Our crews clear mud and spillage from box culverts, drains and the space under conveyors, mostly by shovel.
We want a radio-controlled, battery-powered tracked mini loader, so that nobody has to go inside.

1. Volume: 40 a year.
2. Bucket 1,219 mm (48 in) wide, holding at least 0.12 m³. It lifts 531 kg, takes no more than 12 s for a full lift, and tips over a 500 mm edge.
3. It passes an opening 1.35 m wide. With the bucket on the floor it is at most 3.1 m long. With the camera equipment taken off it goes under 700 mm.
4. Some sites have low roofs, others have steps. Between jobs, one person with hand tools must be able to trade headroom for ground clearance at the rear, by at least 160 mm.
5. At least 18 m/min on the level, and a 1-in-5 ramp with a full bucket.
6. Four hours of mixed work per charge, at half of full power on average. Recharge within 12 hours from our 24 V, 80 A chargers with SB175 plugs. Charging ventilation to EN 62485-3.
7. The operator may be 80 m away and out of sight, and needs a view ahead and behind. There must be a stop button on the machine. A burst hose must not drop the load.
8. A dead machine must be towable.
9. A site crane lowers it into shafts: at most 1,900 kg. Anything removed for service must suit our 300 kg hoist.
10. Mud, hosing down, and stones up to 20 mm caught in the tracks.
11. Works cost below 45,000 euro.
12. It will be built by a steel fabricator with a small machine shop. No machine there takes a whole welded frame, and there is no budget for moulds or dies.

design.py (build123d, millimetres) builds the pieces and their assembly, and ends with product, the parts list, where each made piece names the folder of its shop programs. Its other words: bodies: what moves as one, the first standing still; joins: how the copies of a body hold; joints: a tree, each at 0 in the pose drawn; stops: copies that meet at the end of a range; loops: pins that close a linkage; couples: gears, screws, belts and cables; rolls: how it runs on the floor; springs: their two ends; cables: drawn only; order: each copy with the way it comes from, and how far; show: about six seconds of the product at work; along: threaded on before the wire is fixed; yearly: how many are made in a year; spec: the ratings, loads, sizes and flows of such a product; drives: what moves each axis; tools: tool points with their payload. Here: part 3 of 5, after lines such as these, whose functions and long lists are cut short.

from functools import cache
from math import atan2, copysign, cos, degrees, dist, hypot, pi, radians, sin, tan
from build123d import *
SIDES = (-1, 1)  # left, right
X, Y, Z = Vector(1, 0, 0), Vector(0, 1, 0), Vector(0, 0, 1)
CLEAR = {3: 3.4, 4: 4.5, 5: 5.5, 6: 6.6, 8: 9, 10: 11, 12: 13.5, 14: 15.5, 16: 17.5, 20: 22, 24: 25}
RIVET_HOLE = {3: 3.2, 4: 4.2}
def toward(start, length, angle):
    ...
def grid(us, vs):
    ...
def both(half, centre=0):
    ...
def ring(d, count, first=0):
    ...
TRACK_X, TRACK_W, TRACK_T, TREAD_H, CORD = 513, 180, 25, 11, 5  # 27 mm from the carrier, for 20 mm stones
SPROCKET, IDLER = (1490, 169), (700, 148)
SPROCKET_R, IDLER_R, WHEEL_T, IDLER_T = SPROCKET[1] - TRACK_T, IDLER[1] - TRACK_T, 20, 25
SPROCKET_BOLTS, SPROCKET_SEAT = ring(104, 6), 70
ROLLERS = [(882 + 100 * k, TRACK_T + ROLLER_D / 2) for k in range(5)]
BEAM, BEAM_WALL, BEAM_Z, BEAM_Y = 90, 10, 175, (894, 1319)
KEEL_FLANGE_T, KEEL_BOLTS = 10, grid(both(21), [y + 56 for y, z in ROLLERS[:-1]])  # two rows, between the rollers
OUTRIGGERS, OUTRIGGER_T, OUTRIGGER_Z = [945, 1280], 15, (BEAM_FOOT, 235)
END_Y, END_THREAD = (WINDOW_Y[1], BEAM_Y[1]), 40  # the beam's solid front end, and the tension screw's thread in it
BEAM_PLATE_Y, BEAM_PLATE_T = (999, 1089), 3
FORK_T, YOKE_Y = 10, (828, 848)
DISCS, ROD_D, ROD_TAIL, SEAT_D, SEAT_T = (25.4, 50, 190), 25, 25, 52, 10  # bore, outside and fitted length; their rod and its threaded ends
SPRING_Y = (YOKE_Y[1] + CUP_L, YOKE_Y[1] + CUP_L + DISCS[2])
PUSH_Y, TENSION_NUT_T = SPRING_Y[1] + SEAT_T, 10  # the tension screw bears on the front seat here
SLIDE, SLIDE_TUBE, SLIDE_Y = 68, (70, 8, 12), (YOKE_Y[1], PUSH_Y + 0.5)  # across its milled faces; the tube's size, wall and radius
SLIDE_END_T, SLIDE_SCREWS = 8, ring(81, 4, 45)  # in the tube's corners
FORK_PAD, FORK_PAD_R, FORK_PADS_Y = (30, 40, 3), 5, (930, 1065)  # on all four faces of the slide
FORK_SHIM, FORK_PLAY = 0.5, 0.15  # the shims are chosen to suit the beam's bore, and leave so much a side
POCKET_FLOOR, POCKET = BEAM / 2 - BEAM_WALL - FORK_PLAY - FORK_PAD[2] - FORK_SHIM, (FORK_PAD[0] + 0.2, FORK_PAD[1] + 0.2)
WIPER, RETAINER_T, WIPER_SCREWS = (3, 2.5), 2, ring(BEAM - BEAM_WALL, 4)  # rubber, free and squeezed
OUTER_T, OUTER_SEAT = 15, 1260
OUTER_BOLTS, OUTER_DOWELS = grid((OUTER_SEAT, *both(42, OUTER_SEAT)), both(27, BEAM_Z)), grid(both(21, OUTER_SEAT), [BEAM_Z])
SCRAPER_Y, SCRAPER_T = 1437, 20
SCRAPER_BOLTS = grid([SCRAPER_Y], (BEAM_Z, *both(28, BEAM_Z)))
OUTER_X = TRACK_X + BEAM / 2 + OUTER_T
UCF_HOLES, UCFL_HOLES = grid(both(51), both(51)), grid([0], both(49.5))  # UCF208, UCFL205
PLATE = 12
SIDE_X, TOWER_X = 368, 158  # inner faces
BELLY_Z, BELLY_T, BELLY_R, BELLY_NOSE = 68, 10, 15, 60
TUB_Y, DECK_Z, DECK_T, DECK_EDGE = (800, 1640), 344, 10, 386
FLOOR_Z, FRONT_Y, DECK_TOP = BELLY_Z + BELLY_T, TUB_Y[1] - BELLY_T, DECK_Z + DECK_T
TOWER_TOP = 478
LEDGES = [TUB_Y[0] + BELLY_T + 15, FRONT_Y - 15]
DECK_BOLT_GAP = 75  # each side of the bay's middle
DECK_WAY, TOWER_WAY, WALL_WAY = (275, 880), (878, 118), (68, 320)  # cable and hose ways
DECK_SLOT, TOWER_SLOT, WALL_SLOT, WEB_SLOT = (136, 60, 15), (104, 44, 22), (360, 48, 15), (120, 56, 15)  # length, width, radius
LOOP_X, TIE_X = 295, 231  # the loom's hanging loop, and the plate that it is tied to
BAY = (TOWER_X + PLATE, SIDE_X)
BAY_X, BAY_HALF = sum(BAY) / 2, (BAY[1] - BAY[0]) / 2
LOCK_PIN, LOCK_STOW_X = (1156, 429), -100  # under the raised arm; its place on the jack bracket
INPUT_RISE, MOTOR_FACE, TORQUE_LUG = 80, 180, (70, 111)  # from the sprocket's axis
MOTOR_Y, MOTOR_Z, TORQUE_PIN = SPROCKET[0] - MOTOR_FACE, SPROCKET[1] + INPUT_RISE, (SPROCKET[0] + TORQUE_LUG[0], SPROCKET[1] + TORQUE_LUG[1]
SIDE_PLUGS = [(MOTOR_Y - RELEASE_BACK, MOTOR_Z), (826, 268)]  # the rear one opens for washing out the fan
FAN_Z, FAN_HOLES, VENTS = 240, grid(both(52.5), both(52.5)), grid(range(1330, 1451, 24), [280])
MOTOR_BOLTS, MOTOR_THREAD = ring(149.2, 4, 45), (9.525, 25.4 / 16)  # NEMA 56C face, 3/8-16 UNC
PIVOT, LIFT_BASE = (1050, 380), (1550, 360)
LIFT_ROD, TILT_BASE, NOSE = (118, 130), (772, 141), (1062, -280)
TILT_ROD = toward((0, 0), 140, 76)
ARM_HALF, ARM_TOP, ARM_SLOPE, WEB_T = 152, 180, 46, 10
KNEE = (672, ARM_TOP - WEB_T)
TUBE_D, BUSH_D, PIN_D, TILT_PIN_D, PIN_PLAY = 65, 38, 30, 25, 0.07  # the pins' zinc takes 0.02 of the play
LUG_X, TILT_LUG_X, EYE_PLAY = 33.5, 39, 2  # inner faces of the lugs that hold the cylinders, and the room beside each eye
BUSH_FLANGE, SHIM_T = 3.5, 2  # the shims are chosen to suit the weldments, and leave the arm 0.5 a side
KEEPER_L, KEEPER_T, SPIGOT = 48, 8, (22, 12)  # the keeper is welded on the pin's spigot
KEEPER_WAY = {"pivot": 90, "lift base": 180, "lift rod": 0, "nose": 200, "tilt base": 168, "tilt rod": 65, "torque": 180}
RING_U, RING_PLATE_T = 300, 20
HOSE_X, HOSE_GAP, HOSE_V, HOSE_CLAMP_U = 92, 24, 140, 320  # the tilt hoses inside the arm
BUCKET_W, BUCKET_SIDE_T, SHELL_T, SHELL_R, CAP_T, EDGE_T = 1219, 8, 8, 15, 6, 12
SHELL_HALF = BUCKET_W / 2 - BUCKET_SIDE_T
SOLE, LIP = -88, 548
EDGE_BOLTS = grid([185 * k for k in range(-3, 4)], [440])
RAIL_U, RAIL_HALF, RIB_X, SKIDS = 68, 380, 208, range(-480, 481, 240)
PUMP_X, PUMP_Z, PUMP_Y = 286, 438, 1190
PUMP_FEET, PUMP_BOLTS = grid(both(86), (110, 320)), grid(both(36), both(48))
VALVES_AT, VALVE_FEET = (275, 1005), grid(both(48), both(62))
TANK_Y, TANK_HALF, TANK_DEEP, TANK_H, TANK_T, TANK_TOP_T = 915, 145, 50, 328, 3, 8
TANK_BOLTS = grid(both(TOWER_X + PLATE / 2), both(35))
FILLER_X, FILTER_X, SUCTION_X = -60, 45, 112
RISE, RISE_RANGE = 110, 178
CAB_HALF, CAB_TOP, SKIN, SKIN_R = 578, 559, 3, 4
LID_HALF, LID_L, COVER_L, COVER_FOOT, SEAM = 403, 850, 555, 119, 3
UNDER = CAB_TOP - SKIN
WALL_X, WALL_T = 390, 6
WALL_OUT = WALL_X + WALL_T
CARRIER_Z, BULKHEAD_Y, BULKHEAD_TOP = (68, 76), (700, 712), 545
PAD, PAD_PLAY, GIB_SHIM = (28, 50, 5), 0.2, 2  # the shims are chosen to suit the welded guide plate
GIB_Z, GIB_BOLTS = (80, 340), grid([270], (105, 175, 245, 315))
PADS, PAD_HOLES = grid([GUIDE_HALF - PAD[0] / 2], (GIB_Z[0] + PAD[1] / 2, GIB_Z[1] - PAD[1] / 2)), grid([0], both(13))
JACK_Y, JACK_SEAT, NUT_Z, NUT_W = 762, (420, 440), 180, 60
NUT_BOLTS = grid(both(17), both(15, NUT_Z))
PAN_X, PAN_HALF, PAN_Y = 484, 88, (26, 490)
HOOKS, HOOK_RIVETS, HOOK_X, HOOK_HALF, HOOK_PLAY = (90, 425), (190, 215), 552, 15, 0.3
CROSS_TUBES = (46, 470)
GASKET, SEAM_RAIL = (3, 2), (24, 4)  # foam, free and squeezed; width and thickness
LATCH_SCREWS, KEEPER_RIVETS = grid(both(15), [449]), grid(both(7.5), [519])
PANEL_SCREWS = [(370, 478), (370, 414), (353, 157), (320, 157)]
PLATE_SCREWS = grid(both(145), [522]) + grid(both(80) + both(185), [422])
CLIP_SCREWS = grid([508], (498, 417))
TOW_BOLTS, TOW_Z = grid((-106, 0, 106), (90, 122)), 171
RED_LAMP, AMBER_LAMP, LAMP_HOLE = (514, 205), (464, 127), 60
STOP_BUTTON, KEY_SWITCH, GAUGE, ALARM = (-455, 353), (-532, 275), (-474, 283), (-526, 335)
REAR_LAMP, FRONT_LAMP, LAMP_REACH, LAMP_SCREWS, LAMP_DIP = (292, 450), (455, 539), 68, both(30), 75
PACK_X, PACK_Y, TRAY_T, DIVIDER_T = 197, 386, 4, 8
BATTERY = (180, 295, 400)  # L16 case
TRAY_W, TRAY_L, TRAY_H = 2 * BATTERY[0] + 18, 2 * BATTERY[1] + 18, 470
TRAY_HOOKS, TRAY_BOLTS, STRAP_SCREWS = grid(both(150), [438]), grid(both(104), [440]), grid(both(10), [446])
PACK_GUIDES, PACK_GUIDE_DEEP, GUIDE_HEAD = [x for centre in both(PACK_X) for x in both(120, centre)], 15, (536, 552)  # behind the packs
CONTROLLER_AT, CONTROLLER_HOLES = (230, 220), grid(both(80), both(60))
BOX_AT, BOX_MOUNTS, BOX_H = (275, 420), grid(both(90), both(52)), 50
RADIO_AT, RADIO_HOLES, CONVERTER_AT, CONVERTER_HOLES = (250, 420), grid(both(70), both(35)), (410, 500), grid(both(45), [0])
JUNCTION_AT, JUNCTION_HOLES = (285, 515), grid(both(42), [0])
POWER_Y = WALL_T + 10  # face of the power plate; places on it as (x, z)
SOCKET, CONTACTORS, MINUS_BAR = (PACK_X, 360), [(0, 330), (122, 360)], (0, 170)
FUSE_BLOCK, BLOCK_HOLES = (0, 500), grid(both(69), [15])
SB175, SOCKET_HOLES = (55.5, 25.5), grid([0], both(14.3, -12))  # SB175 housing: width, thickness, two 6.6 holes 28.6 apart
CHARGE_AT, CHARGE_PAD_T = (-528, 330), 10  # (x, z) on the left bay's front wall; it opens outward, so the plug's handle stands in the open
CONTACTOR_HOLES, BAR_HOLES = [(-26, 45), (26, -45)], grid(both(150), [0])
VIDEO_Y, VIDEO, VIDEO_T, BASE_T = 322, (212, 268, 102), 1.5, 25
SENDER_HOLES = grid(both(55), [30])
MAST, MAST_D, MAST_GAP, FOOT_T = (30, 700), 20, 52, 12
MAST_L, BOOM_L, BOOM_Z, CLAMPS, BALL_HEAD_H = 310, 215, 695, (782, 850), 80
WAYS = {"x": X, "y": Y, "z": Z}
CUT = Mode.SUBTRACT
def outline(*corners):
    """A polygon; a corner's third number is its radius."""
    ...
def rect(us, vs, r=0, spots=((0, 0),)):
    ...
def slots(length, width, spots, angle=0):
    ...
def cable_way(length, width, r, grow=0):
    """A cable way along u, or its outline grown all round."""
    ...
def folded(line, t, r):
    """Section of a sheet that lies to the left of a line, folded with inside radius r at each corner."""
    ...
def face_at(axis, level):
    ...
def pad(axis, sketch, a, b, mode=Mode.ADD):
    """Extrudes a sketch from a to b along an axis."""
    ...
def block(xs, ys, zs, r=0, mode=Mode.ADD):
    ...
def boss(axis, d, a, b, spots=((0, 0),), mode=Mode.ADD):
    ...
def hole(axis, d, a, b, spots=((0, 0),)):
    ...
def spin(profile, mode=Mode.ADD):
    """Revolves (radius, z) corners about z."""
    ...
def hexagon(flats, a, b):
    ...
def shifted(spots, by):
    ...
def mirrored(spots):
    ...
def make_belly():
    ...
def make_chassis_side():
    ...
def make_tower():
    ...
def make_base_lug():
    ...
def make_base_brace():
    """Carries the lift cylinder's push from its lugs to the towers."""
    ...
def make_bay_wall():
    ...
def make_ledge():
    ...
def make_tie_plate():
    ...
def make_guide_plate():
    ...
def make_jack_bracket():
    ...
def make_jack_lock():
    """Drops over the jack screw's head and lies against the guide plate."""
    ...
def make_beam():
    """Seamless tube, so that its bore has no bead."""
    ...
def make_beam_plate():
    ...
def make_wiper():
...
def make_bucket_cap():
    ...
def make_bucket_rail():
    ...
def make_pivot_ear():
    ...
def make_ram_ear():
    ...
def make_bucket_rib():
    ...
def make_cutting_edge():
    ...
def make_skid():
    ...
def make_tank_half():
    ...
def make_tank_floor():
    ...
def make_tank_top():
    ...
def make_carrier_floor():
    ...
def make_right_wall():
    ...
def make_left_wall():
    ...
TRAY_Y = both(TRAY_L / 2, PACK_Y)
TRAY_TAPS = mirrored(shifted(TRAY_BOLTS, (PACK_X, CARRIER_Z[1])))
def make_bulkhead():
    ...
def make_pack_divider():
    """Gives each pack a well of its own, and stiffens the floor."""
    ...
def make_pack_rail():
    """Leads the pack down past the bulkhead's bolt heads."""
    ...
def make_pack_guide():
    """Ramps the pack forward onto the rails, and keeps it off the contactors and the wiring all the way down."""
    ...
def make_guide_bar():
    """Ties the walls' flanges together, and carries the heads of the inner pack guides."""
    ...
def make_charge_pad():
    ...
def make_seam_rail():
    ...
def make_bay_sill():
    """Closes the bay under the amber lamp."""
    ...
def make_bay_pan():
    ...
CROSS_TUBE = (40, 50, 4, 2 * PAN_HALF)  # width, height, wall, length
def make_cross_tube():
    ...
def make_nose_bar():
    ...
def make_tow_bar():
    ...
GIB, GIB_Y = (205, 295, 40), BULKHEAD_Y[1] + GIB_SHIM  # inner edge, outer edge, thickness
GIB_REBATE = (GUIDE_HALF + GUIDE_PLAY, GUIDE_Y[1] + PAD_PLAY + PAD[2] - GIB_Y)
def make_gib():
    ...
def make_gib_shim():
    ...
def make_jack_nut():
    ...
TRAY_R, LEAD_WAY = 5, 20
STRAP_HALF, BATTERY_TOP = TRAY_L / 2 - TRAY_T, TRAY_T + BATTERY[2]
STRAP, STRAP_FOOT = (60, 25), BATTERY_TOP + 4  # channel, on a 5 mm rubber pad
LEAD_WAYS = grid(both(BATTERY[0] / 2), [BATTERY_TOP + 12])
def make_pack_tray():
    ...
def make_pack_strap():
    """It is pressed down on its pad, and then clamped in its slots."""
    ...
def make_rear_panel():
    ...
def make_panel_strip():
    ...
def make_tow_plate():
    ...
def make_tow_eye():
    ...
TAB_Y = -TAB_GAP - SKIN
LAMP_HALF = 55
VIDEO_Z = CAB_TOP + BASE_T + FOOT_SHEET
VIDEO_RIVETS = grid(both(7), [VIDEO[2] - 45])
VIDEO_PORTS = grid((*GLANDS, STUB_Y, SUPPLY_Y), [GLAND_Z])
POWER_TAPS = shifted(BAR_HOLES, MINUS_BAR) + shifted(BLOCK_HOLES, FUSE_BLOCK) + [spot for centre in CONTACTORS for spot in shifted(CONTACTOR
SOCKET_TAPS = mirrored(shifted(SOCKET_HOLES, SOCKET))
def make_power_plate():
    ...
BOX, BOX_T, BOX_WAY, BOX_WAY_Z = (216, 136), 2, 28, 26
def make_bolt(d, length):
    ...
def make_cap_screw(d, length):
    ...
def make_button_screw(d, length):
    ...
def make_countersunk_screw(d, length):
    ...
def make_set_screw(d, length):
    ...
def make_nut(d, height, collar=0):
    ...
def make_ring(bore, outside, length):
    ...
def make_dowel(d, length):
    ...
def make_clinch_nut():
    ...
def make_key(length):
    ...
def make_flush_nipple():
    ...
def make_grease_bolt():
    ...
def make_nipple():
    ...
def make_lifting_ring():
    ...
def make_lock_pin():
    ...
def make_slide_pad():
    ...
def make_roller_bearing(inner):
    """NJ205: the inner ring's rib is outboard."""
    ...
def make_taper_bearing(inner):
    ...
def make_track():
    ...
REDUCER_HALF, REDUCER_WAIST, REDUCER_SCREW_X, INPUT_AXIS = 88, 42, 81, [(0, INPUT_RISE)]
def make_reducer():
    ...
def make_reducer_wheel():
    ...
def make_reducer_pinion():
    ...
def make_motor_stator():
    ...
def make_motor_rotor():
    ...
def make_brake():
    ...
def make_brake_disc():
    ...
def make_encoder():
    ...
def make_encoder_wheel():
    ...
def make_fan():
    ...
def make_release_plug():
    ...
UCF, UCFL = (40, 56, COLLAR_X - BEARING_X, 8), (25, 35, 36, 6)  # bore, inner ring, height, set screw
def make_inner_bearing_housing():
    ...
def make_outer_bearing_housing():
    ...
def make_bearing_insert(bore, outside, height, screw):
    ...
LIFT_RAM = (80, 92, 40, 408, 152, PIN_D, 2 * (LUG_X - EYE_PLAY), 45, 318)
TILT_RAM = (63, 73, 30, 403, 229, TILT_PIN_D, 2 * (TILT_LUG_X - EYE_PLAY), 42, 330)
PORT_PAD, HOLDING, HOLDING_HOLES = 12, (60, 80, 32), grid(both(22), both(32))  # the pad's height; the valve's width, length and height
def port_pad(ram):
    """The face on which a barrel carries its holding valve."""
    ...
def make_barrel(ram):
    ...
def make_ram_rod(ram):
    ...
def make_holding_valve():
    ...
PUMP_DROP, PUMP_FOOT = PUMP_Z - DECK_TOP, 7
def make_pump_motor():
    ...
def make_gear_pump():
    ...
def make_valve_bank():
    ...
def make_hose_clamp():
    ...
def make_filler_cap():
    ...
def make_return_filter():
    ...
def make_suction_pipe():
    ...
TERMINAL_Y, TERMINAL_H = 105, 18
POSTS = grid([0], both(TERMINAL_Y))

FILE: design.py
@cache
def make_battery():
    w, l, h = BATTERY
    with BuildPart() as part:
        block(both(w / 2), both(l / 2), (0, h), 8)
        boss("z", 22, h, h + TERMINAL_H, POSTS)
        hole("z", 8, h + 4, h + TERMINAL_H, POSTS)
        boss("z", 26, h, h + 5, grid([0], (-55, 0, 55)))  # valves of the cells
    return part.part


@cache
def make_post_boot():
    with BuildPart() as part:
        spin([(11, 0), (15, 0), (15, 23, 4), (0, 23), (0, TERMINAL_H), (11, TERMINAL_H)])
        block(both(6.5), (0, 16), (0, TERMINAL_H), mode=CUT)  # way for the lead
    return part.part


@cache
def make_rubber_strip(length):
    with BuildPart() as part:
        block(both(length / 2), both(25), (0, TRAY_R))
    return part.part


@cache
def make_controller():
    with BuildPart() as part:
        block(both(90), both(70), (0, 6), 6)
        block(both(90), both(50), (6, 62), 6)
        boss("x", 16, -100, 100, grid(both(35), [35]))  # B+ and B- at the rear, M1 and M2 in front
        pad("y", rect(both(25), (20, 45), 3), -62, 62)  # signal sockets
        hole("z", CLEAR[6], 0, 6, CONTROLLER_HOLES)
    return part.part


@cache
def make_receiver():
    with BuildPart() as part:
        block(both(80), both(45), (0, 6), 6)
        block(both(60), both(45), (6, 48), 8)
        boss("x", 18, -72, 0, [(0, 27)])
        boss("x", 10, 0, 72, [(0, 38)])  # aerial socket
        hole("z", CLEAR[6], 0, 6, RADIO_HOLES)
    return part.part


@cache
def make_converter():
    with BuildPart() as part:
        block(both(54), both(30), (0, 6), 5)
        block(both(35), both(30), (6, 32), 3)
        pad("z", rect(both(2), both(30), spots=grid(range(-24, 25, 8), [0])), 24, 32, CUT)
        hole("z", CLEAR[6], 0, 6, CONVERTER_HOLES)
    return part.part


@cache
def make_junction():
    with BuildPart() as part:
        block(both(50), both(12), (0, 6), 5)
        block(both(33), both(20), (0, 26), 5)
        hole("z", CLEAR[6], 0, 6, JUNCTION_HOLES)
    return part.part


@cache
def make_radio_aerial():
    with BuildPart() as part:
        spin([(0, -16), (10, -16), (10, 0), (24, 0), (22, 20, 9), (0, 22)])
    return part.part


@cache
def make_pack_socket():
    w, t = SB175
    with BuildPart() as part:
        block(both(w / 2), (0, t), both(40), 3)
        block(both(23), (4, t - 4), (15, 40), mode=CUT)
        hole("y", CLEAR[6], 0, t, SOCKET_HOLES)
    return part.part


@cache
def make_pack_plug():
    w, t = SB175
    with BuildPart() as part:
        block(both(w / 2), (0.5, t), (40, 95), 3)
        block(both(23.02), (4, t - 4), (15, 40))
        pad("y", outline((-14, 55), (14, 55), (45, 130, 10), (45, 175, 10), (-45, 175, 10), (-45, 130, 10)), t, t + 6)  # handle
        pad("y", rect(both(35), (135, 163), 6), t, t + 6, CUT)
    return part.part


@cache
def make_fuse():
    with BuildPart() as part:
        block(both(18), both(18), (1, 48), 5)
        hole("z", 23, 0, TERMINAL_H)
        boss("z", 8, TERMINAL_H - 11, TERMINAL_H)
    return part.part


@cache
def make_fuse_block():
    with BuildPart() as part:
        pad("y", rect(both(60), both(30), 4), 0, 35)
        pad("y", rect(both(78), both(12, BLOCK_HOLES[0][1]), 4), 0, 4)
        hole("y", CLEAR[5], 0, 4, BLOCK_HOLES)
    return part.part


@cache
def make_contactor():
    with BuildPart() as part:
        pad("y", rect(both(30), both(36), 6), 0, 60)
        pad("y", rect(both(34), both(53), 4), 0, 4)
        hole("y", CLEAR[5], 0, 4, CONTACTOR_HOLES)
    return part.part


@cache
def make_minus_bar():
    with BuildPart() as part:
        pad("y", rect(both(215), both(12), 3), 0, 4)
        for xs in ((-215, -170), (170, 215), (-20, 20)):
            block(xs, (4, 44), both(12))
        block(both(215), (34, 44), (7, 12))
        hole("y", CLEAR[5], 0, 4, BAR_HOLES)
    return part.part


@cache
def make_rubber_mount():
    with BuildPart() as part:
        boss("z", 20, 0, 15)
        boss("z", 6, -WALL_T, 0)
        hole("z", 6, 7, 15)
    return part.part


@cache
def make_grommet(bore, seat, flange, sheet):
    with BuildPart() as part:
        spin([(bore / 2, 3), (flange / 2, 3, 2), (flange / 2, 0), (seat / 2, 0), (seat / 2, -sheet), (seat / 2 + 1.5, -sheet), (seat / 2, -sheet - 3), (bore / 2, -sheet - 3)])
    return part.part


@cache
def make_way_grommet(slot, sheet):
    with BuildPart() as part:
        pad("z", cable_way(*slot, 6), 0, 3)
        pad("z", cable_way(*slot), -sheet, 0)
        pad("z", cable_way(*slot, 1.5), -sheet - 3, -sheet)
        pad("z", cable_way(*slot, -3), -sheet - 3, 3, CUT)
    return part.part


@cache
def make_box_gasket(w, l):
    with BuildPart() as part:
        block(both(w / 2), both(l / 2), (-GASKET[0], 0))
        block(both(w / 2 - 8), both(l / 2 - 8), (-GASKET[0], 0), mode=CUT)
    return part.part


@cache
def make_foam_strip(xs, ys):
    with BuildPart() as part:
        block(xs, ys, (0, GASKET[0]))
    return part.part


SOCKET_IN, PLUG_OUT = 14, 33  # a round connector's reach each side of its wall


@cache
def make_round_socket(d):
    with BuildPart() as part:
        spin([(0, -SOCKET_IN), (d / 2, -SOCKET_IN), (d / 2, 0), (d / 2 + 4, 0), (d / 2 + 4, 3), (d / 2 - 2, 3), (d / 2 - 2, 16), (0, 16)])
    return part.part


@cache
def make_round_plug(d):
    with BuildPart() as part:
        spin([(d / 2 - 2.02, 4), (d / 2 + 2, 4), (d / 2 + 2, 20), (d / 2, 22), (d / 2, PLUG_OUT), (0, PLUG_OUT), (0, 16), (d / 2 - 2.02, 16)])
    return part.part


@cache
def make_video_aerial():
    with BuildPart() as part:
        hexagon(24, 0, 6)
        spin([(0, -SOCKET_IN), (10, -SOCKET_IN), (10, 6), (12, 8), (12, 45), (10, 48), (10, 100, 4), (0, 100)])
    return part.part


@cache
def make_marker_lamp():
    with BuildPart() as part:
        spin([(0, -18), (20, -18), (26, -9), (26, 5, 2), (14, 9, 20), (0, 9)])
    return part.part


@cache
def make_beacon():
    with BuildPart() as part:
        pad("z", slots(160, 54, [(0, 0)], 90), -22, 7)
        fillet(part.edges().group_by(Axis.Z)[-1], 4)
    return part.part


@cache
def make_beacon_grommet():
    with BuildPart() as part:
        pad("z", slots(190, 84, [(0, 0)], 90), 0, 5)
        fillet(part.edges().group_by(Axis.Z)[-1], 3)
        pad("z", slots(170, 64, [(0, 0)], 90), -SKIN, 0)
        pad("z", slots(173, 67, [(0, 0)], 90), -SKIN - 3, -SKIN)
        pad("z", slots(160, 54, [(0, 0)], 90), -10, 5, CUT)
    return part.part


@cache
def make_work_lamp():
    with BuildPart() as part:
        pad("y", rect(both(LAMP_HALF), both(LAMP_HALF), 15), -24, 12)
        pad("y", rect(both(1.5), both(42), spots=grid(range(-36, 37, 9), [0])), 12, 22)  # fins
        pad("y", rect(both(47), both(47), 10), -24, -20, CUT)
        pad("y", rect(both(50), both(50), 12), -22, -20, CUT)  # takes the lens's rim
        for side in SIDES:
            hole("x", 6, side * (LAMP_HALF - 12), side * LAMP_HALF)
    return part.part


@cache
def make_work_lens():
    with BuildPart() as part:
        pad("y", rect(both(47), both(47), 10), -25, -20)
        pad("y", rect(both(50), both(50), 12), -22, -20)
        boss("y", 14, -26.5, -25, ring(64, 8, 22.5))
    return part.part


@cache
def make_panel_unit(seat, bezel, height, depth):
    """A gauge, alarm, key switch or button base for a round hole."""
    with BuildPart() as part:
        spin([(0, -depth), (seat / 2, -depth), (seat / 2, 0), (bezel / 2, 0), (bezel / 2, height, 2), (seat / 2 - 3, height), (seat / 2 - 3, height - 2), (0, height - 2)])
    return part.part


@cache
def make_mushroom():
    with BuildPart() as part:
        spin([(0, 12), (8, 12), (8, 22), (20, 24), (20, 34, 5), (0, 37)])
    return part.part


@cache
def make_latch():
    with BuildPart() as part:
        pad("y", rect(both(20), (440, 466), 4), -3, 0)
        block(both(10), (-19, -2), (432, 464), 2)
        pad("y", rect(both(11), (398, 440), 4), -18, -13)  # lever
        pad("y", rect(both(7), (402, 428), 2), -18, -13, CUT)
        boss("z", 5, 460, 479, [(0, -15)])
        pad("y", outline((0, 473), (19, 496, 4), (19, 510, 4), (-19, 510, 4), (-19, 496, 4)), -17, -13)  # loop
        pad("y", outline((0, 480), (15, 498), (15, 506), (-15, 506), (-15, 498)), -17, -13, CUT)
        hole("y", CLEAR[4], -3, 0, LATCH_SCREWS)
    return part.part


@cache
def make_latch_keeper():
    with BuildPart() as part:
        pad("y", rect(both(14), (502, 526), 3), TAB_Y - 2, TAB_Y)
        pad("x", outline((-11, 502), (-20, 502, 3), (-20, 511), (-17.5, 511), (-17.5, 506), (-11, 506)), *both(6))
        hole("y", RIVET_HOLE[4], TAB_Y - 2, TAB_Y, KEEPER_RIVETS)
    return part.part


@cache
def make_box_latch():
    z, top = VIDEO_RIVETS[0][1], VIDEO[2] + GASKET[1] + VIDEO_T
    with BuildPart() as part:
        pad("y", rect(both(12), both(8, z), 3), -1.5, 0)
        block(both(3.5), (-8, -1.5), (z - 6, z + 14))
        pad("x", outline((-8, z + 12), (-4, z + 12), (-4, top), (3, top), (3, top + 1.5), (-8, top + 1.5, 3)), *both(11))
        hole("y", RIVET_HOLE[3], -1.5, 0, VIDEO_RIVETS)
    return part.part


@cache
def make_gland():
    with BuildPart() as part:
        hexagon(24, 0, 5)
        spin([(5, -12), (10, -12), (10, 8), (12, 8), (12, 26, 5), (5, 26)])
        hole("z", 10, -12, 26)
    return part.part


@cache
def make_video_sender():
    with BuildPart() as part:
        block(both(62), (-20, 80), (0, 2.5), 4)
        block(both(46), (-65, 125), (0, 60), 4)
        hole("z", CLEAR[3], 0, 2.5, SENDER_HOLES)
    return part.part


CAMERA_Z = 62


@cache
def make_camera():
    axis = [(0, CAMERA_Z)]
    with BuildPart() as part:
        spin([(0, -14), (4, -14), (4, 0), (13, 0), (13, 12), (7, 16), (7, 34), (0, 34)])
        boss("y", 62, -50, 42, axis)
        boss("y", 78, -66, -40, axis)  # hood
        block(both(14), (-52, -8), (CAMERA_Z + 25, CAMERA_Z + 46), 4)
        hole("y", 60, -66, -46, axis)
    return part.part


@cache
def make_camera_window():
    with BuildPart() as part:
        boss("y", 60, -50, -46, [(0, CAMERA_Z)])
    return part.part


@cache
def make_ball_head():
    with BuildPart() as part:
        spin([(0, -14), (4, -14), (4, 0), (17, 0), (19, 4), (19, 48, 4), (7, 48), (7, BALL_HEAD_H - 6), (11, BALL_HEAD_H - 6), (11, BALL_HEAD_H), (0, BALL_HEAD_H)])
        hole("z", 8, BALL_HEAD_H - 14, BALL_HEAD_H)
    return part.part


@cache
def make_camera_yoke():
    with BuildPart() as part:
        pad("y", folded([(-44, SKIN + CAMERA_Z + 12), (-44, 0), (44, 0), (44, 95)], SKIN, SKIN_R), *both(12))
        for side in SIDES:
            boss("x", 6, side * 32, side * 44, [(0, SKIN + CAMERA_Z)])
            boss("x", 20, side * 44, side * 56, [(0, SKIN + CAMERA_Z)])  # knob
        hole("z", CLEAR[8], 0, SKIN)
    return part.part


# ---------------------------------------------------------------- places
def at(point, along, across=None):
    """A place whose z runs along a direction."""
    return Plane(point, x_dir=across, z_dir=along).location


def on(axis, level, facing, spots, frame=Location()):
    """Places on a face, with z out of it."""
    return [frame * at(face_at(axis, level).from_local_coords(spot), WAYS[axis] * facing) for spot in spots]


def pair(x, spots, facing=1, frame=Location()):
    """Places on the faces at -x and x, with z outward (facing 1) or inward; left first."""
    return [place for side in SIDES for place in on("x", side * x, side * facing, spots, frame)]


def plates(inner, frame=Location(), t=PLATE):
    """The left and the right one of two equal plates."""
    return [frame * Pos(-inner - t, 0, 0), frame * Pos(inner, 0, 0)]


def in_beams(y, facing=1, spots=((0, 0),)):
    """Places about the axes of the left and the right beam, with z along them."""
    return [place for axis in BEAM_AXES for place in on("y", y, facing, spots, axis)]


def ram_places(base, eye):
    along = (0, eye[0] - base[0], eye[1] - base[1])
    return at((0, *base), along, X), at((0, *eye), along, X)


CAB, ARM = Pos(0, 0, RISE), Pos(0, *PIVOT)
BUCKET_PIN, LIFT_PIN, TILT_PIN = shifted([NOSE, LIFT_ROD, TILT_BASE], PIVOT)
RAM_PIN = shifted([TILT_ROD], BUCKET_PIN)[0]
BUCKET = Pos(0, *BUCKET_PIN)
LIFT_BARREL_AT, LIFT_ROD_AT = ram_places(LIFT_BASE, LIFT_PIN)
TILT_BARREL_AT, TILT_ROD_AT = ram_places(TILT_PIN, RAM_PIN)
HOLDING_VALVES = [LIFT_BARREL_AT * port_pad(LIFT_RAM).location, TILT_BARREL_AT * port_pad(TILT_RAM).location]
TRACKS = [Pos(side * TRACK_X, 0, 0) for side in SIDES]
SHAFTS = [at((0, *SPROCKET), X * side, Z) for side in SIDES]
REDUCERS = [Pos(side * BAY_X, *SPROCKET) for side in SIDES]
MOTORS = [place * Pos(0, -MOTOR_FACE, INPUT_RISE) for place in REDUCERS]
FANS = [Pos(x, TUB_Y[0] + BELLY_T, FAN_Z) for x in both(BAY_X)]
AXLES = [track * at((0, *roller), X) for track in TRACKS for roller in ROLLERS]
IDLERS = [track * at((0, *IDLER), X) for track in TRACKS]
ENDS = (Rot(180, 0, 0), Location())
GREASED_AXLES = [place * ENDS[k // len(ROLLERS)] for k, place in enumerate(AXLES)]  # with the nipple outward
FORK_POCKETS = [track * Pos(0, y, BEAM_Z) * Rot(0, turn, 0) * Pos(0, 0, POCKET_FLOOR) for track in TRACKS for turn in range(0, 360, 90) for y in FORK_PADS_Y]
BEAM_AXES = [track * Pos(0, 0, BEAM_Z) for track in TRACKS]
TURNED = [Rot(0, 0, 180), Location()]  # left, right
NIPPLE_WAYS = (100, 230)  # up at the arm's pivot, down and back at the bucket's
PIVOT_TUBES = [place * Rot(way - 180, 0, 0) for place, way in zip((ARM, BUCKET), NIPPLE_WAYS)]

LONG, ROD, TILT_HALF, RAM_HALF = (PINS[name][1] / 2 for name in ("long", "rod", "tilt", "ram"))
PIN_ENDS = [("pivot", -LONG, PIVOT), ("lift base", -LONG, LIFT_BASE), ("nose", -LONG, BUCKET_PIN), ("lift rod", -ROD, LIFT_PIN), ("tilt base", -TILT_HALF, TILT_PIN),
            ("tilt rod", -RAM_HALF, RAM_PIN), *[("torque", x, TORQUE_PIN) for x in both(BEARING_X)]]
PIN_PLACES = [at((x, *centre), -X * copysign(1, x)) for name, x, centre in PIN_ENDS]
PIN_KEEPERS = [at((x, *centre), X * copysign(1, x), (0, *toward((0, 0), 1, KEEPER_WAY[name]))) for name, x, centre in PIN_ENDS]
GIBS = [CAB * Pos(0, GIB_Y, sum(GIB_Z) / 2) * Rot(0, turn, 0) for turn in (180, 0)]
SLIDE_PADS = [CAB * at((x, y, z), Y * facing, X) for y, facing in ((BULKHEAD_Y[1], 1), (GIB_Y + GIB_REBATE[1], -1)) for x, z in mirrored(PADS)]
TANK, PUMP, VALVES = Pos(0, TANK_Y, TOWER_TOP), Pos(PUMP_X, PUMP_Y, PUMP_Z), Pos(*VALVES_AT, DECK_TOP)
PACKS = [CAB * Pos(side * PACK_X, PACK_Y, CARRIER_Z[1]) for side in SIDES]
PACK_PADS = [((side * (TRAY_W / 2 - TRAY_T), 0, 40), -X * side, Y) for side in SIDES] + [((0, end * STRAP_HALF, 225), -Y * end, X) for end in SIDES]
CELLS = grid(both(BATTERY[0] / 2), both(BATTERY[1] / 2))
POST_IN, POST_OUT = both(TERMINAL_Y, BATTERY[1] / 2)
BOOTS = [pack * Pos(x, y, BATTERY_TOP) * Rot(0, 0, turn) for pack, side in zip(PACKS, SIDES) for x in both(BATTERY[0] / 2)
         for y, turn in ((-POST_OUT, 180), (-POST_IN, 0), (POST_IN, 180), (POST_OUT, copysign(90, x))) if y > -POST_OUT or x * side > 0]
FUSES = [pack * Pos(-side * BATTERY[0] / 2, -POST_OUT, BATTERY_TOP) for pack, side in zip(PACKS, SIDES)]  # on the plus posts
CHARGE_Y = PAN_Y[1] - WALL_T - CHARGE_PAD_T
CHARGE_SOCKET = CAB * at((CHARGE_AT[0], CHARGE_Y, CHARGE_AT[1]), -X, -Z)
SEAM_RAILS = [CAB * Pos(x, 0, UNDER - GASKET[1]) for x in both(WALL_OUT + SEAM_RAIL[0] / 2)]
CONTROLLERS = [CAB * at((side * WALL_OUT, *CONTROLLER_AT), X * side, Y) for side in SIDES]
CONTROL = CAB * at((-WALL_OUT - 15, *BOX_AT), -X, Y)
RECEIVER, CONVERTER, JUNCTION = (CAB * at((WALL_OUT, *spot), X, Y) for spot in (RADIO_AT, CONVERTER_AT, JUNCTION_AT))
SOCKETS, RELAYS = ([CAB * Pos(x, POWER_Y, z) for x, z in spots] for spots in (mirrored([SOCKET]), CONTACTORS))
BOX_SOCKETS = pair(BOX[0] / 2, [(0, BOX_WAY_Z)], 1, CONTROL)
BRACKETS = [CAB * Pos(x, 0, z) for x, z in mirrored([REAR_LAMP])] + [CAB * Pos(x, LID_L, z) * Rot(0, 0, 180) for x, z in mirrored([FRONT_LAMP])]
LAMPS = [place * Pos(0, -LAMP_REACH, 0) * Rot(dip, 0, 0) for place, dip in zip(BRACKETS, (LAMP_DIP, 0, 0, 0))]
COVER_HOOKS = [CAB * Pos(side * (CAB_HALF - SKIN), y, 0) * Rot(0, 0, 90 - 90 * side) for side in SIDES for y in HOOKS]
VIDEO_AT = CAB * Pos(0, VIDEO_Y, VIDEO_Z)
VIDEO_FITTINGS = on("x", -VIDEO[0] / 2, -1, VIDEO_PORTS, VIDEO_AT)
BOX_LATCHES = [VIDEO_AT * Rot(0, 0, turn) * Pos(0, -VIDEO[1] / 2, 0) for turn in (0, 180)]
MAST_AT = CAB * Pos(*MAST, CAB_TOP + FOOT_T)
BOOM_AT = CAB * Pos(MAST[0] + MAST_GAP, MAST[1], BOOM_Z)
CLAMPS_AT = [CAB * Pos(MAST[0] + MAST_GAP / 2, MAST[1], z) for z in CLAMPS]
CAMERAS = [MAST_AT * Pos(0, 0, MAST_L), BOOM_AT * Pos(0, 0, BOOM_L + BALL_HEAD_H + SKIN) * Rot(0, 0, 180)]
JACK_HEAD, LOCK_LIFT = JACK_SEAT[1] + 3, 35

if __name__ == "__main__":
    assembly = Compound(children=[
        Location() * make_belly(),  # Belly-1
        *[place * make_chassis_side() for place in plates(SIDE_X)],  # Chassis side
        *[place * make_tower() for place in plates(TOWER_X)],  # Tower
        *[place * make_base_lug() for place in plates(LUG_X)],  # Base lug
        Location() * make_base_brace(),  # Base brace-1
        *[Pos(x, TUB_Y[0], 0) * make_bay_wall() for x in both(BAY_X)],  # Bay wall
        *[Pos(x, y, DECK_Z) * make_ledge() for x, y in grid(both(BAY_X), LEDGES)],  # Ledge
        *[place * make_tie_plate() for place in plates(TIE_X, t=WALL_T)],  # Tie plate
        *[at((side * BAY[0], *TOWER_WAY), X * side, Y) * make_way_grommet(TOWER_SLOT, PLATE) for side in SIDES],  # Tower grommet
        *[place * make_release_plug() for place in pair(BEARING_X, SIDE_PLUGS)],  # Release plug
        *[place * make_fan() for place in FANS],  # Fan
        *[place * make_cap_screw(4, 45) for fan in FANS for place in on("y", 38, 1, FAN_HOLES, fan)],  # Fan screw
        *[Pos(*spot, DECK_TOP) * make_way_grommet(DECK_SLOT, DECK_T) for spot in mirrored([DECK_WAY])],  # Deck grommet
        Location() * make_guide_plate(),  # Guide plate-1
        Location() * make_jack_bracket(),  # Jack bracket-1
        Pos(LOCK_STOW_X, JACK_Y, JACK_SEAT[1]) * make_lock_pin(),  # Lock pin-1
        *[Pos(0, y, 0) * hand * make_outrigger() for hand in TURNED for y in OUTRIGGERS],  # Outrigger
        *[place * make_beam() for place in TRACKS],  # Track beam
        TRACKS[0] * make_left_beam_end(),  # Left beam end-1
        TRACKS[1] * make_right_beam_end(),  # Right beam end-1
        *[place * make_beam_plate() for place in plates(TRACK_X + BEAM / 2, t=BEAM_PLATE_T)],  # Beam plate
        *[place * Pos(0, BEAM_Y[1], BEAM_Z) * make_beam_cap() for place in TRACKS],  # Beam cap
        Location() * make_left_deck(),  # Left deck-1
        Location() * make_right_deck(),  # Right deck-1
        *[place * make_bolt(8, 25) for place in on("z", DECK_TOP, 1, mirrored(grid(both(DECK_BOLT_GAP, BAY_X), LEDGES)))],  # Deck bolt

        *[place * make_reducer() for place in REDUCERS],  # Reducer housing
        *[place * make_reducer_wheel() for place in REDUCERS],  # Reducer wheel
        *[place * make_reducer_pinion() for place in MOTORS],  # Reducer pinion
        *[place * at((side * REDUCER_SCREW_X, 0, 30), Z) * make_set_screw(8, 10) for place, side in zip(REDUCERS, SIDES)],  # Reducer set screw
        *[place * at((-REDUCER_WAIST, *TORQUE_LUG), X) * make_ring(TILT_PIN_D - 0.7, 50, 2 * REDUCER_WAIST) for place in REDUCERS],  # Torque bush
        *[place * make_torque_pin() for place in PIN_PLACES[6:]],  # Torque pin
        *[place * make_motor_stator() for place in MOTORS],  # Motor stator
        *[place * make_motor_rotor() for place in MOTORS],  # Motor rotor
        *[place * make_brake() for place in MOTORS],  # Brake
        *[place * make_brake_disc() for place in MOTORS],  # Brake disc
        *[place * make_encoder() for place in MOTORS],  # Encoder
        *[place * make_encoder_wheel() for place in MOTORS],  # Encoder wheel
        *[place * make_cap_screw(MOTOR_THREAD[0], 25.4) for motor in MOTORS for place in on("y", 12, 1, MOTOR_BOLTS, motor)],  # Motor screw
        *[place * make_drive_shaft() for place in SHAFTS],  # Drive shaft
        *[place * Pos(0, 0, KEYS[0][0]) * Rot(0, 0, 180) * make_key(KEYS[0][1]) for place in SHAFTS],  # Reducer key
        *[place * Pos(0, 0, KEYS[1][0]) * Rot(0, 0, turn) * make_key(KEYS[1][1]) for turn in (0, 180) for place in SHAFTS],  # Hub key
        *[place * Pos(0, 0, BEARING_X) * make_inner_bearing_housing() for place in SHAFTS],  # Inner bearing housing
        *[place * Pos(0, 0, BEARING_X) * make_bearing_insert(*UCF) for place in SHAFTS],  # Inner bearing ring
        *[place * at((UCF[1] / 2, 0, BEARING_X + UCF[2] - 6), X) * make_set_screw(8, 8) for place in SHAFTS],  # Inner set screw
        *[place * make_bolt(14, 30) for place in pair(BEARING_X + 15, shifted(UCF_HOLES, SPROCKET))],  # Inner bearing bolt
        *[place * Pos(0, 0, HUB_X) * make_sprocket_hub() for place in SHAFTS],  # Sprocket hub
        *[place * Pos(0, 0, TRACK_X) * Rot(0, 0, 180) * make_sprocket() for place in SHAFTS],  # Sprocket
        *[place * make_bolt(10, 35) for shaft in SHAFTS for place in on("z", TRACK_X + WHEEL_T / 2, 1, SPROCKET_BOLTS, shaft)],  # Sprocket bolt
        *[place * make_bearing_plate() for place in plates(OUTER_X - OUTER_T, t=OUTER_T)],  # Bearing plate
        *[place * make_bolt(16, 40) for place in pair(OUTER_X, OUTER_BOLTS)],  # Bearing plate bolt
        *[place * make_dowel(12, 30) for place in pair(OUTER_X, OUTER_DOWELS, -1)],  # Bearing plate dowel
        *[place * make_scraper() for place in plates(OUTER_X - OUTER_T - SCRAPER_T, t=SCRAPER_T)],  # Scraper
        *[place * make_bolt(10, 35) for place in pair(OUTER_X, SCRAPER_BOLTS)],  # Scraper bolt
        *[place * Pos(0, 0, OUTER_X) * Rot(0, 0, 90) * make_outer_bearing_housing() for place in SHAFTS],  # Outer bearing housing
        *[place * Pos(0, 0, OUTER_X) * make_bearing_insert(*UCFL) for place in SHAFTS],  # Outer bearing ring
        *[place * at((UCFL[1] / 2, 0, OUTER_X + UCFL[2] - 5), X) * make_set_screw(6, 5) for place in SHAFTS],  # Outer set screw
        *[place * make_bolt(14, 30) for place in pair(OUTER_X + 13, shifted(UCFL_HOLES, SPROCKET))],  # Outer bearing bolt

        *[place * make_keel() for place in TRACKS],  # Keel
        *[place * make_keel_flange() for place in TRACKS],  # Keel flange
        *[place * make_cap_screw(10, 20) for track in TRACKS for place in on("z", KEEL_TOP, -1, KEEL_BOLTS, track)],  # Keel screw
        *[place * make_roller_housing() for place in AXLES],  # Roller housing
        *[place * make_roller_axle() for place in GREASED_AXLES],  # Roller axle
        *[place * Pos(0, 0, AXLE_TIP) * make_flush_nipple() for place in GREASED_AXLES],  # Roller nipple
        *[place * end * Pos(0, 0, ROLLER_SHOULDER) * make_roller_bearing(False) for end in ENDS for place in AXLES],  # Roller bearing outer
        *[place * end * Pos(0, 0, ROLLER_SHOULDER) * make_roller_bearing(True) for end in ENDS for place in AXLES],  # Roller bearing inner
        *[place * end * Pos(0, 0, AXLE_COLLAR + 15) * make_idler_spacer() for end in ENDS for place in AXLES],  # Roller spacer
        *[place * end * Pos(0, 0, 40) * make_ring(32, 52, 7) for end in ENDS for place in AXLES],  # Roller seal
        *[place * end * Pos(0, 0, WHEEL_X) * make_roller_wheel() for end in ENDS for place in AXLES],  # Roller wheel
        *[place * make_idler_disc() for place in IDLERS],  # Idler disc
        *[place * make_idler_hub() for place in IDLERS],  # Idler hub
        *[place * end * make_idler_axle() for place, end in zip(IDLERS, ENDS)],  # Idler axle
        *[place * make_idler_sleeve() for place in IDLERS],  # Idler sleeve
        *[place * end * Pos(0, 0, CUP_X) * make_taper_bearing(False) for end in ENDS for place in IDLERS],  # Idler bearing outer
        *[place * end * Pos(0, 0, CUP_X) * make_taper_bearing(True) for end in ENDS for place in IDLERS],  # Idler bearing inner
        *[place * end * Pos(0, 0, 35.5) * make_ring(32, 52, 7) for end in ENDS for place in IDLERS],  # Idler seal
        *[place * end * Pos(0, 0, 35) * make_idler_spacer() for end in ENDS for place in IDLERS],  # Idler spacer
        *[place * make_fork_plate() for track in TRACKS for place in plates(BEAM / 2, track, FORK_T)],  # Fork plate
        *[place * make_fork_yoke() for place in TRACKS],  # Fork yoke
        *[place * make_fork_slide() for place in BEAM_AXES],  # Fork slide
        *[place * make_fork_shim() for place in FORK_POCKETS],  # Fork shim
        *[place * Pos(0, 0, FORK_SHIM) * make_fork_pad() for place in FORK_POCKETS],  # Fork pad
        *[place * Pos(0, SLIDE_Y[1], 0) * make_slide_end() for place in BEAM_AXES],  # Slide end
        *[place * make_cap_screw(4, 16) for place in in_beams(SLIDE_Y[1] + SLIDE_END_T, 1, SLIDE_SCREWS)],  # Slide end screw
        *[place * make_ring(13, 37, 3) for track in TRACKS for place in pair(BEAM / 2 + FORK_T, [IDLER], 1, track)],  # Idler washer
        *[place * make_bolt(12, 25) for place in pair(TRACK_X - BEAM / 2 - FORK_T - 3, [IDLER], -1)],  # Idler bolt
        *[place * make_grease_bolt() for place in pair(TRACK_X + BEAM / 2 + FORK_T + 3, [IDLER])],  # Idler grease bolt
        *[place * make_spring_cup() for place in in_beams(YOKE_Y[1])],  # Spring cup
        *[place * make_ring(*DISCS) for place in in_beams(SPRING_Y[0])],  # Recoil spring
        *[place * make_spring_seat() for place in in_beams(SPRING_Y[1])],  # Spring seat
        *[place * make_spring_rod() for place in in_beams(PUSH_Y - ROD_HALF)],  # Spring rod
        *[place * make_ring(21, 37, 3) for place in in_beams(SPRING_Y[0] - SEAT_T, -1)],  # Spring washer
        *[place * make_nut(20, 18) for place in in_beams(SPRING_Y[0] - SEAT_T - 3, -1)],  # Spring nut
        *[place * make_tension_screw() for place in in_beams(PUSH_Y)],  # Tension screw
        *[place * make_nut(20, TENSION_NUT_T) for place in in_beams(END_Y[0], -1)],  # Tension nut
        *[place * Pos(0, BEAM_Y[0], 0) * make_wiper() for place in BEAM_AXES],  # Wiper
        *[place * Pos(0, BEAM_Y[0] - WIPER[1], 0) * make_wiper_retainer() for place in BEAM_AXES],  # Wiper retainer
        *[place * make_button_screw(4, 12) for place in in_beams(BEAM_Y[0] - WIPER[1] - RETAINER_T, -1, WIPER_SCREWS)],  # Wiper screw
        *[place * make_track() for place in TRACKS],  # Track

        *[place * make_arm_side() for place in plates(ARM_IN, ARM)],  # Arm side
        ARM * make_top_web(),  # Top web-1
        ARM * make_bottom_web(),  # Bottom web-1
        *[place * make_arm_tube() for place in PIVOT_TUBES],  # Arm tube
        *[place * make_lift_lug() for place in plates(LUG_X, ARM)],  # Lift lug
        *[place * make_tilt_lug() for place in plates(TILT_LUG_X, ARM)],  # Tilt lug
        *[place * make_bush() for place in pair(ARM_HALF, [PIVOT, BUCKET_PIN], -1)],  # Bush
        *[place * make_ring(PIN_D, 42, SHIM_T) for place in pair(TOWER_X - SHIM_T, [PIVOT, BUCKET_PIN])],  # Arm shim
        *[place * at((0, -TUBE_D / 2, 0), -Y) * make_nipple() for place in PIVOT_TUBES],  # Grease nipple
        ARM * Pos(0, RING_U, KNEE[1] - WEB_T) * make_ring_plate(),  # Ring plate-1
        ARM * Pos(0, RING_U, KNEE[1]) * make_lifting_ring(),  # Lifting ring-1
        ARM * WEB_WAY.location * make_way_grommet(WEB_SLOT, WEB_T),  # Web grommet-1
        ARM * Pos(HOSE_X, HOSE_CLAMP_U, 0) * make_hose_clamp(),  # Hose clamp-1
        ARM * at((HOSE_X, HOSE_CLAMP_U, KNEE[1] - WEB_T - 30), -Z) * make_cap_screw(6, 40),  # Hose clamp screw-1
        *[place * make_long_pin() for place in PIN_PLACES[:3]],  # Long pin
        PIN_PLACES[3] * make_rod_pin(),  # Rod pin-1
        PIN_PLACES[4] * make_tilt_pin(),  # Tilt pin-1
        PIN_PLACES[5] * make_ram_pin(),  # Ram pin-1
        *[place * make_pin_keeper() for place in PIN_KEEPERS],  # Pin keeper
        *[place * Pos(KEEPER_L, 0, KEEPER_T) * make_bolt(10, 20) for place in PIN_KEEPERS],  # Keeper bolt
        LIFT_BARREL_AT * make_barrel(LIFT_RAM),  # Lift barrel-1
        LIFT_ROD_AT * make_ram_rod(LIFT_RAM),  # Lift rod-1
        TILT_BARREL_AT * make_barrel(TILT_RAM),  # Tilt barrel-1
        TILT_ROD_AT * make_ram_rod(TILT_RAM),  # Tilt rod-1
        *[place * make_holding_valve() for place in HOLDING_VALVES],  # Holding valve
        *[place * make_cap_screw(6, 40) for valve in HOLDING_VALVES for place in on("z", HOLDING[2], 1, HOLDING_HOLES, valve)],  # Holding screw

        BUCKET * make_bucket_shell(),  # Bucket shell-1
        *[place * make_bucket_side() for place in plates(SHELL_HALF, BUCKET, BUCKET_SIDE_T)],  # Bucket side
        BUCKET * Pos(0, *CAP_AT) * Rot(CAP_SLOPE, 0, 0) * make_bucket_cap(),  # Bucket cap-1
        BUCKET * make_bucket_rail(),  # Bucket rail-1
        *[place * make_pivot_ear() for place in plates(TOWER_X, BUCKET)],  # Pivot ear
        *[place * make_ram_ear() for place in plates(LUG_X, BUCKET)],  # Ram ear
        *[place * make_bucket_rib() for place in plates(RIB_X, BUCKET, BUCKET_SIDE_T)],  # Bucket rib
        *[BUCKET * Pos(x, 0, 0) * make_skid() for x in SKIDS],  # Skid
        BUCKET * make_cutting_edge(),  # Cutting edge-1
        *[place * make_countersunk_screw(12, 40) for place in on("z", SOLE - EDGE_T, -1, EDGE_BOLTS, BUCKET)],  # Edge screw
        *[place * make_nut(12, 10.8, 3.6) for place in on("z", SOLE + SHELL_T, 1, EDGE_BOLTS, BUCKET)],  # Edge nut

        *[TANK * Rot(0, 0, turn) * make_tank_half() for turn in (0, 180)],  # Tank half
        TANK * make_tank_floor(),  # Tank floor-1
        TANK * make_tank_top(),  # Tank top-1
        *[place * make_cap_screw(6, 20) for place in on("z", TANK_TOP_T, 1, TANK_BOLTS, TANK)],  # Tank screw
        TANK * Pos(FILLER_X, 0, TANK_TOP_T) * make_filler_cap(),  # Filler cap-1
        TANK * Pos(FILTER_X, 0, TANK_TOP_T) * make_return_filter(),  # Return filter-1
        TANK * Pos(SUCTION_X, 0, TANK_TOP_T) * make_suction_pipe(),  # Suction pipe-1
        PUMP * make_pump_motor(),  # Pump motor-1
        PUMP * make_gear_pump(),  # Gear pump-1
        *[place * make_cap_screw(8, 25) for place in on("y", -12, -1, PUMP_BOLTS, PUMP)],  # Pump screw
        *[place * make_cap_screw(8, 16) for place in on("z", PUMP_FOOT - PUMP_DROP, 1, PUMP_FEET, PUMP)],  # Pump foot screw
        VALVES * make_valve_bank(),  # Valve bank-1
        *[place * make_cap_screw(8, 20) for place in on("z", 10, 1, VALVE_FEET, VALVES)],  # Valve screw

        at((0, JACK_Y, JACK_HEAD), Z) * make_bolt(24, 300),  # Jack screw-1
        Pos(0, JACK_Y, JACK_SEAT[1]) * make_ring(24.2, 46, 3),  # Thrust washer-1
        Pos(0, JACK_Y, JACK_HEAD) * make_jack_lock(),  # Jack lock-1
        *[Pos(0, JACK_Y, JACK_SEAT[0] - 0.5 - 12 * k) * make_nut(24, 12) for k in (1, 2)],  # Jack lock nut
        CAB * Pos(0, BULKHEAD_Y[1], NUT_Z) * make_jack_nut(),  # Jack nut-1
        *[place * make_bolt(10, 30) for place in on("y", BULKHEAD_Y[0], -1, NUT_BOLTS, CAB)],  # Jack nut bolt
        *[place * make_gib() for place in GIBS],  # Gib
        *[place * make_gib_shim() for place in GIBS],  # Gib shim
        *[place * make_slide_pad() for place in SLIDE_PADS],  # Slide pad
        *[place * make_countersunk_screw(5, 12) for seat in SLIDE_PADS for place in on("z", PAD[2] - 0.7, 1, PAD_HOLES, seat)],  # Pad screw
        *[place * make_bolt(12, 35) for place in on("y", BULKHEAD_Y[0], -1, mirrored(GIB_BOLTS), CAB)],  # Gib bolt
        CAB * make_carrier_floor(),  # Carrier floor-1
        CAB * make_left_wall(),  # Left wall-1
        CAB * make_right_wall(),  # Right wall-1
        CAB * make_bulkhead(),  # Bulkhead-1
        CAB * make_nose_bar(),  # Nose bar-1
        CAB * make_tow_bar(),  # Tow bar-1
        *[CAB * Pos(x, 0, 0) * make_bay_pan() for x in both(PAN_X)],  # Bay pan
        *[CAB * Pos(x, y, COVER_FOOT - CROSS_TUBE[1] / 2) * make_cross_tube() for x, y in grid(both(PAN_X), CROSS_TUBES)],  # Cross tube
        *[CAB * Pos(side * PAN_X, (WALL_T + PAN_Y[0]) / 2, 0) * hand * make_bay_sill() for side, hand in zip(SIDES, TURNED)],  # Bay sill
        *[place * make_seam_rail() for place in SEAM_RAILS],  # Seam rail
        *[place * make_foam_strip(both(SEAM_RAIL[0] / 2), (WALL_T, PAN_Y[1] - WALL_T)) for place in SEAM_RAILS],  # Seam gasket
        CAB * make_pack_divider(),  # Pack divider-1
        *[CAB * Pos(x, 0, 0) * make_pack_rail() for x, z in TRAY_TAPS],  # Pack rail
        CAB * make_guide_bar(),  # Guide bar-1
        *[CAB * Pos(x, 0, 0) * make_pack_guide() for x in PACK_GUIDES],  # Pack guide
        CHARGE_SOCKET * make_charge_pad(),  # Charge pad-1
        *[place * make_pack_tray() for place in PACKS],  # Pack tray
        *[pack * at(spot, inward, along) * make_rubber_strip(300) for pack in PACKS for spot, inward, along in PACK_PADS],  # Pack pad
        *[place * Pos(*cell, TRAY_T) * make_battery() for place in PACKS for cell in CELLS],  # Battery
        *[place * make_post_boot() for place in BOOTS],  # Post boot
        *[place * make_fuse() for place in FUSES],  # Fuse
        *[place * make_grommet(11.5, LEAD_WAY, 26, TRAY_T) for pack in PACKS for place in on("y", -TRAY_L / 2, -1, LEAD_WAYS, pack)],  # Tray grommet
        *[place * make_pack_strap() for place in PACKS],  # Pack strap
        *[place * at((0, 0, STRAP_FOOT), -Z, Y) * make_rubber_strip(560) for place in PACKS],  # Strap pad

        *[place * make_clinch_nut() for end in SIDES for pack in PACKS for place in on("y", end * TRAY_L / 2, end, STRAP_SCREWS, pack)],  # Strap nut
        *[place * make_cap_screw(6, 12) for end in SIDES for pack in PACKS for place in on("y", end * (STRAP_HALF - TRAY_T), -end, STRAP_SCREWS, pack)],  # Strap screw
        *[place * make_ring(10.5, 20, 2) for place in on("y", TRAY_Y[1] - TRAY_T, -1, TRAY_TAPS, CAB)],  # Pack washer
        *[place * make_bolt(10, 30) for place in on("y", TRAY_Y[1] - TRAY_T - 2, -1, TRAY_TAPS, CAB)],  # Pack bolt

        CAB * make_rear_panel(),  # Rear panel-1
        *[CAB * Pos(x, 0, 536) * make_panel_strip() for x in both(332)],  # Panel strip
        CAB * Pos(0, 0, UNDER - GASKET[1]) * make_foam_strip(both(LID_HALF - 16), (0, WALL_T)),  # Panel gasket-1
        *[place * make_button_screw(6, 12) for place in on("y", 0, -1, mirrored(PANEL_SCREWS), CAB)],  # Panel screw
        CAB * make_tow_plate(),  # Tow plate-1
        CAB * make_tow_eye(),  # Tow eye-1
        *[place * make_bolt(10, 35) for place in on("y", -10, -1, TOW_BOLTS, CAB)],  # Tow bolt
        CAB * make_power_plate(),  # Power plate-1
        *[place * make_button_screw(6, 12) for place in on("y", 0, -1, PLATE_SCREWS, CAB)],  # Plate screw
        *[place * make_pack_socket() for place in SOCKETS],  # Pack socket
        *[place * make_pack_plug() for place in SOCKETS],  # Pack plug
        *[place * make_cap_screw(6, 35) for place in on("y", POWER_Y + SB175[1], 1, SOCKET_TAPS, CAB)],  # Socket screw
        CAB * Pos(FUSE_BLOCK[0], POWER_Y, FUSE_BLOCK[1]) * make_fuse_block(),  # Fuse block-1
        *[place * make_contactor() for place in RELAYS],  # Contactor
        CAB * Pos(MINUS_BAR[0], POWER_Y, MINUS_BAR[1]) * make_minus_bar(),  # Minus bar-1
        *[place * make_cap_screw(5, 10) for place in on("y", POWER_Y + 4, 1, POWER_TAPS, CAB)],  # Unit screw
        *[place * make_grommet(52, LAMP_HOLE, 76, WALL_T) for place in on("y", 0, -1, mirrored([RED_LAMP]) + mirrored([AMBER_LAMP]), CAB)],  # Lamp grommet
        *[place * make_marker_lamp() for place in on("y", 0, -1, mirrored([RED_LAMP]), CAB)],  # Red lamp
        *[place * make_marker_lamp() for place in on("y", 0, -1, mirrored([AMBER_LAMP]), CAB)],  # Amber lamp
        on("y", 0, -1, [GAUGE], CAB)[0] * make_panel_unit(52, 58, 6, 45),  # Battery gauge-1
        on("y", 0, -1, [ALARM], CAB)[0] * make_panel_unit(52, 58, 6, 45),  # Reverse alarm-1
        on("y", 0, -1, [KEY_SWITCH], CAB)[0] * make_panel_unit(22, 28, 9, 45),  # Key switch-1
        on("y", 0, -1, [STOP_BUTTON], CAB)[0] * make_panel_unit(22, 30, 14, 45),  # Stop switch-1
        on("y", 0, -1, [STOP_BUTTON], CAB)[0] * make_mushroom(),  # Stop button-1
        *[place * make_ring(52, 60, 8) for place in on("y", WALL_T, 1, [GAUGE, ALARM], CAB)],  # Instrument nut
        *[place * make_ring(22, 30, 6) for place in on("y", WALL_T, 1, [KEY_SWITCH, STOP_BUTTON], CAB)],  # Switch nut
        *[place * make_button_screw(4, 16) for place in on("y", 0, -1, CLIP_SCREWS, CAB)],  # Clip screw
        *[place * make_ring(4, 18, 12) for place in on("y", WALL_T, 1, CLIP_SCREWS, CAB)],  # Cable tie mount
        *[place * make_controller() for place in CONTROLLERS],  # Traction controller
        *[place * make_button_screw(6, 12) for unit in CONTROLLERS for place in on("z", 6, 1, CONTROLLER_HOLES, unit)],  # Controller screw
        RECEIVER * make_receiver(),  # Radio receiver-1
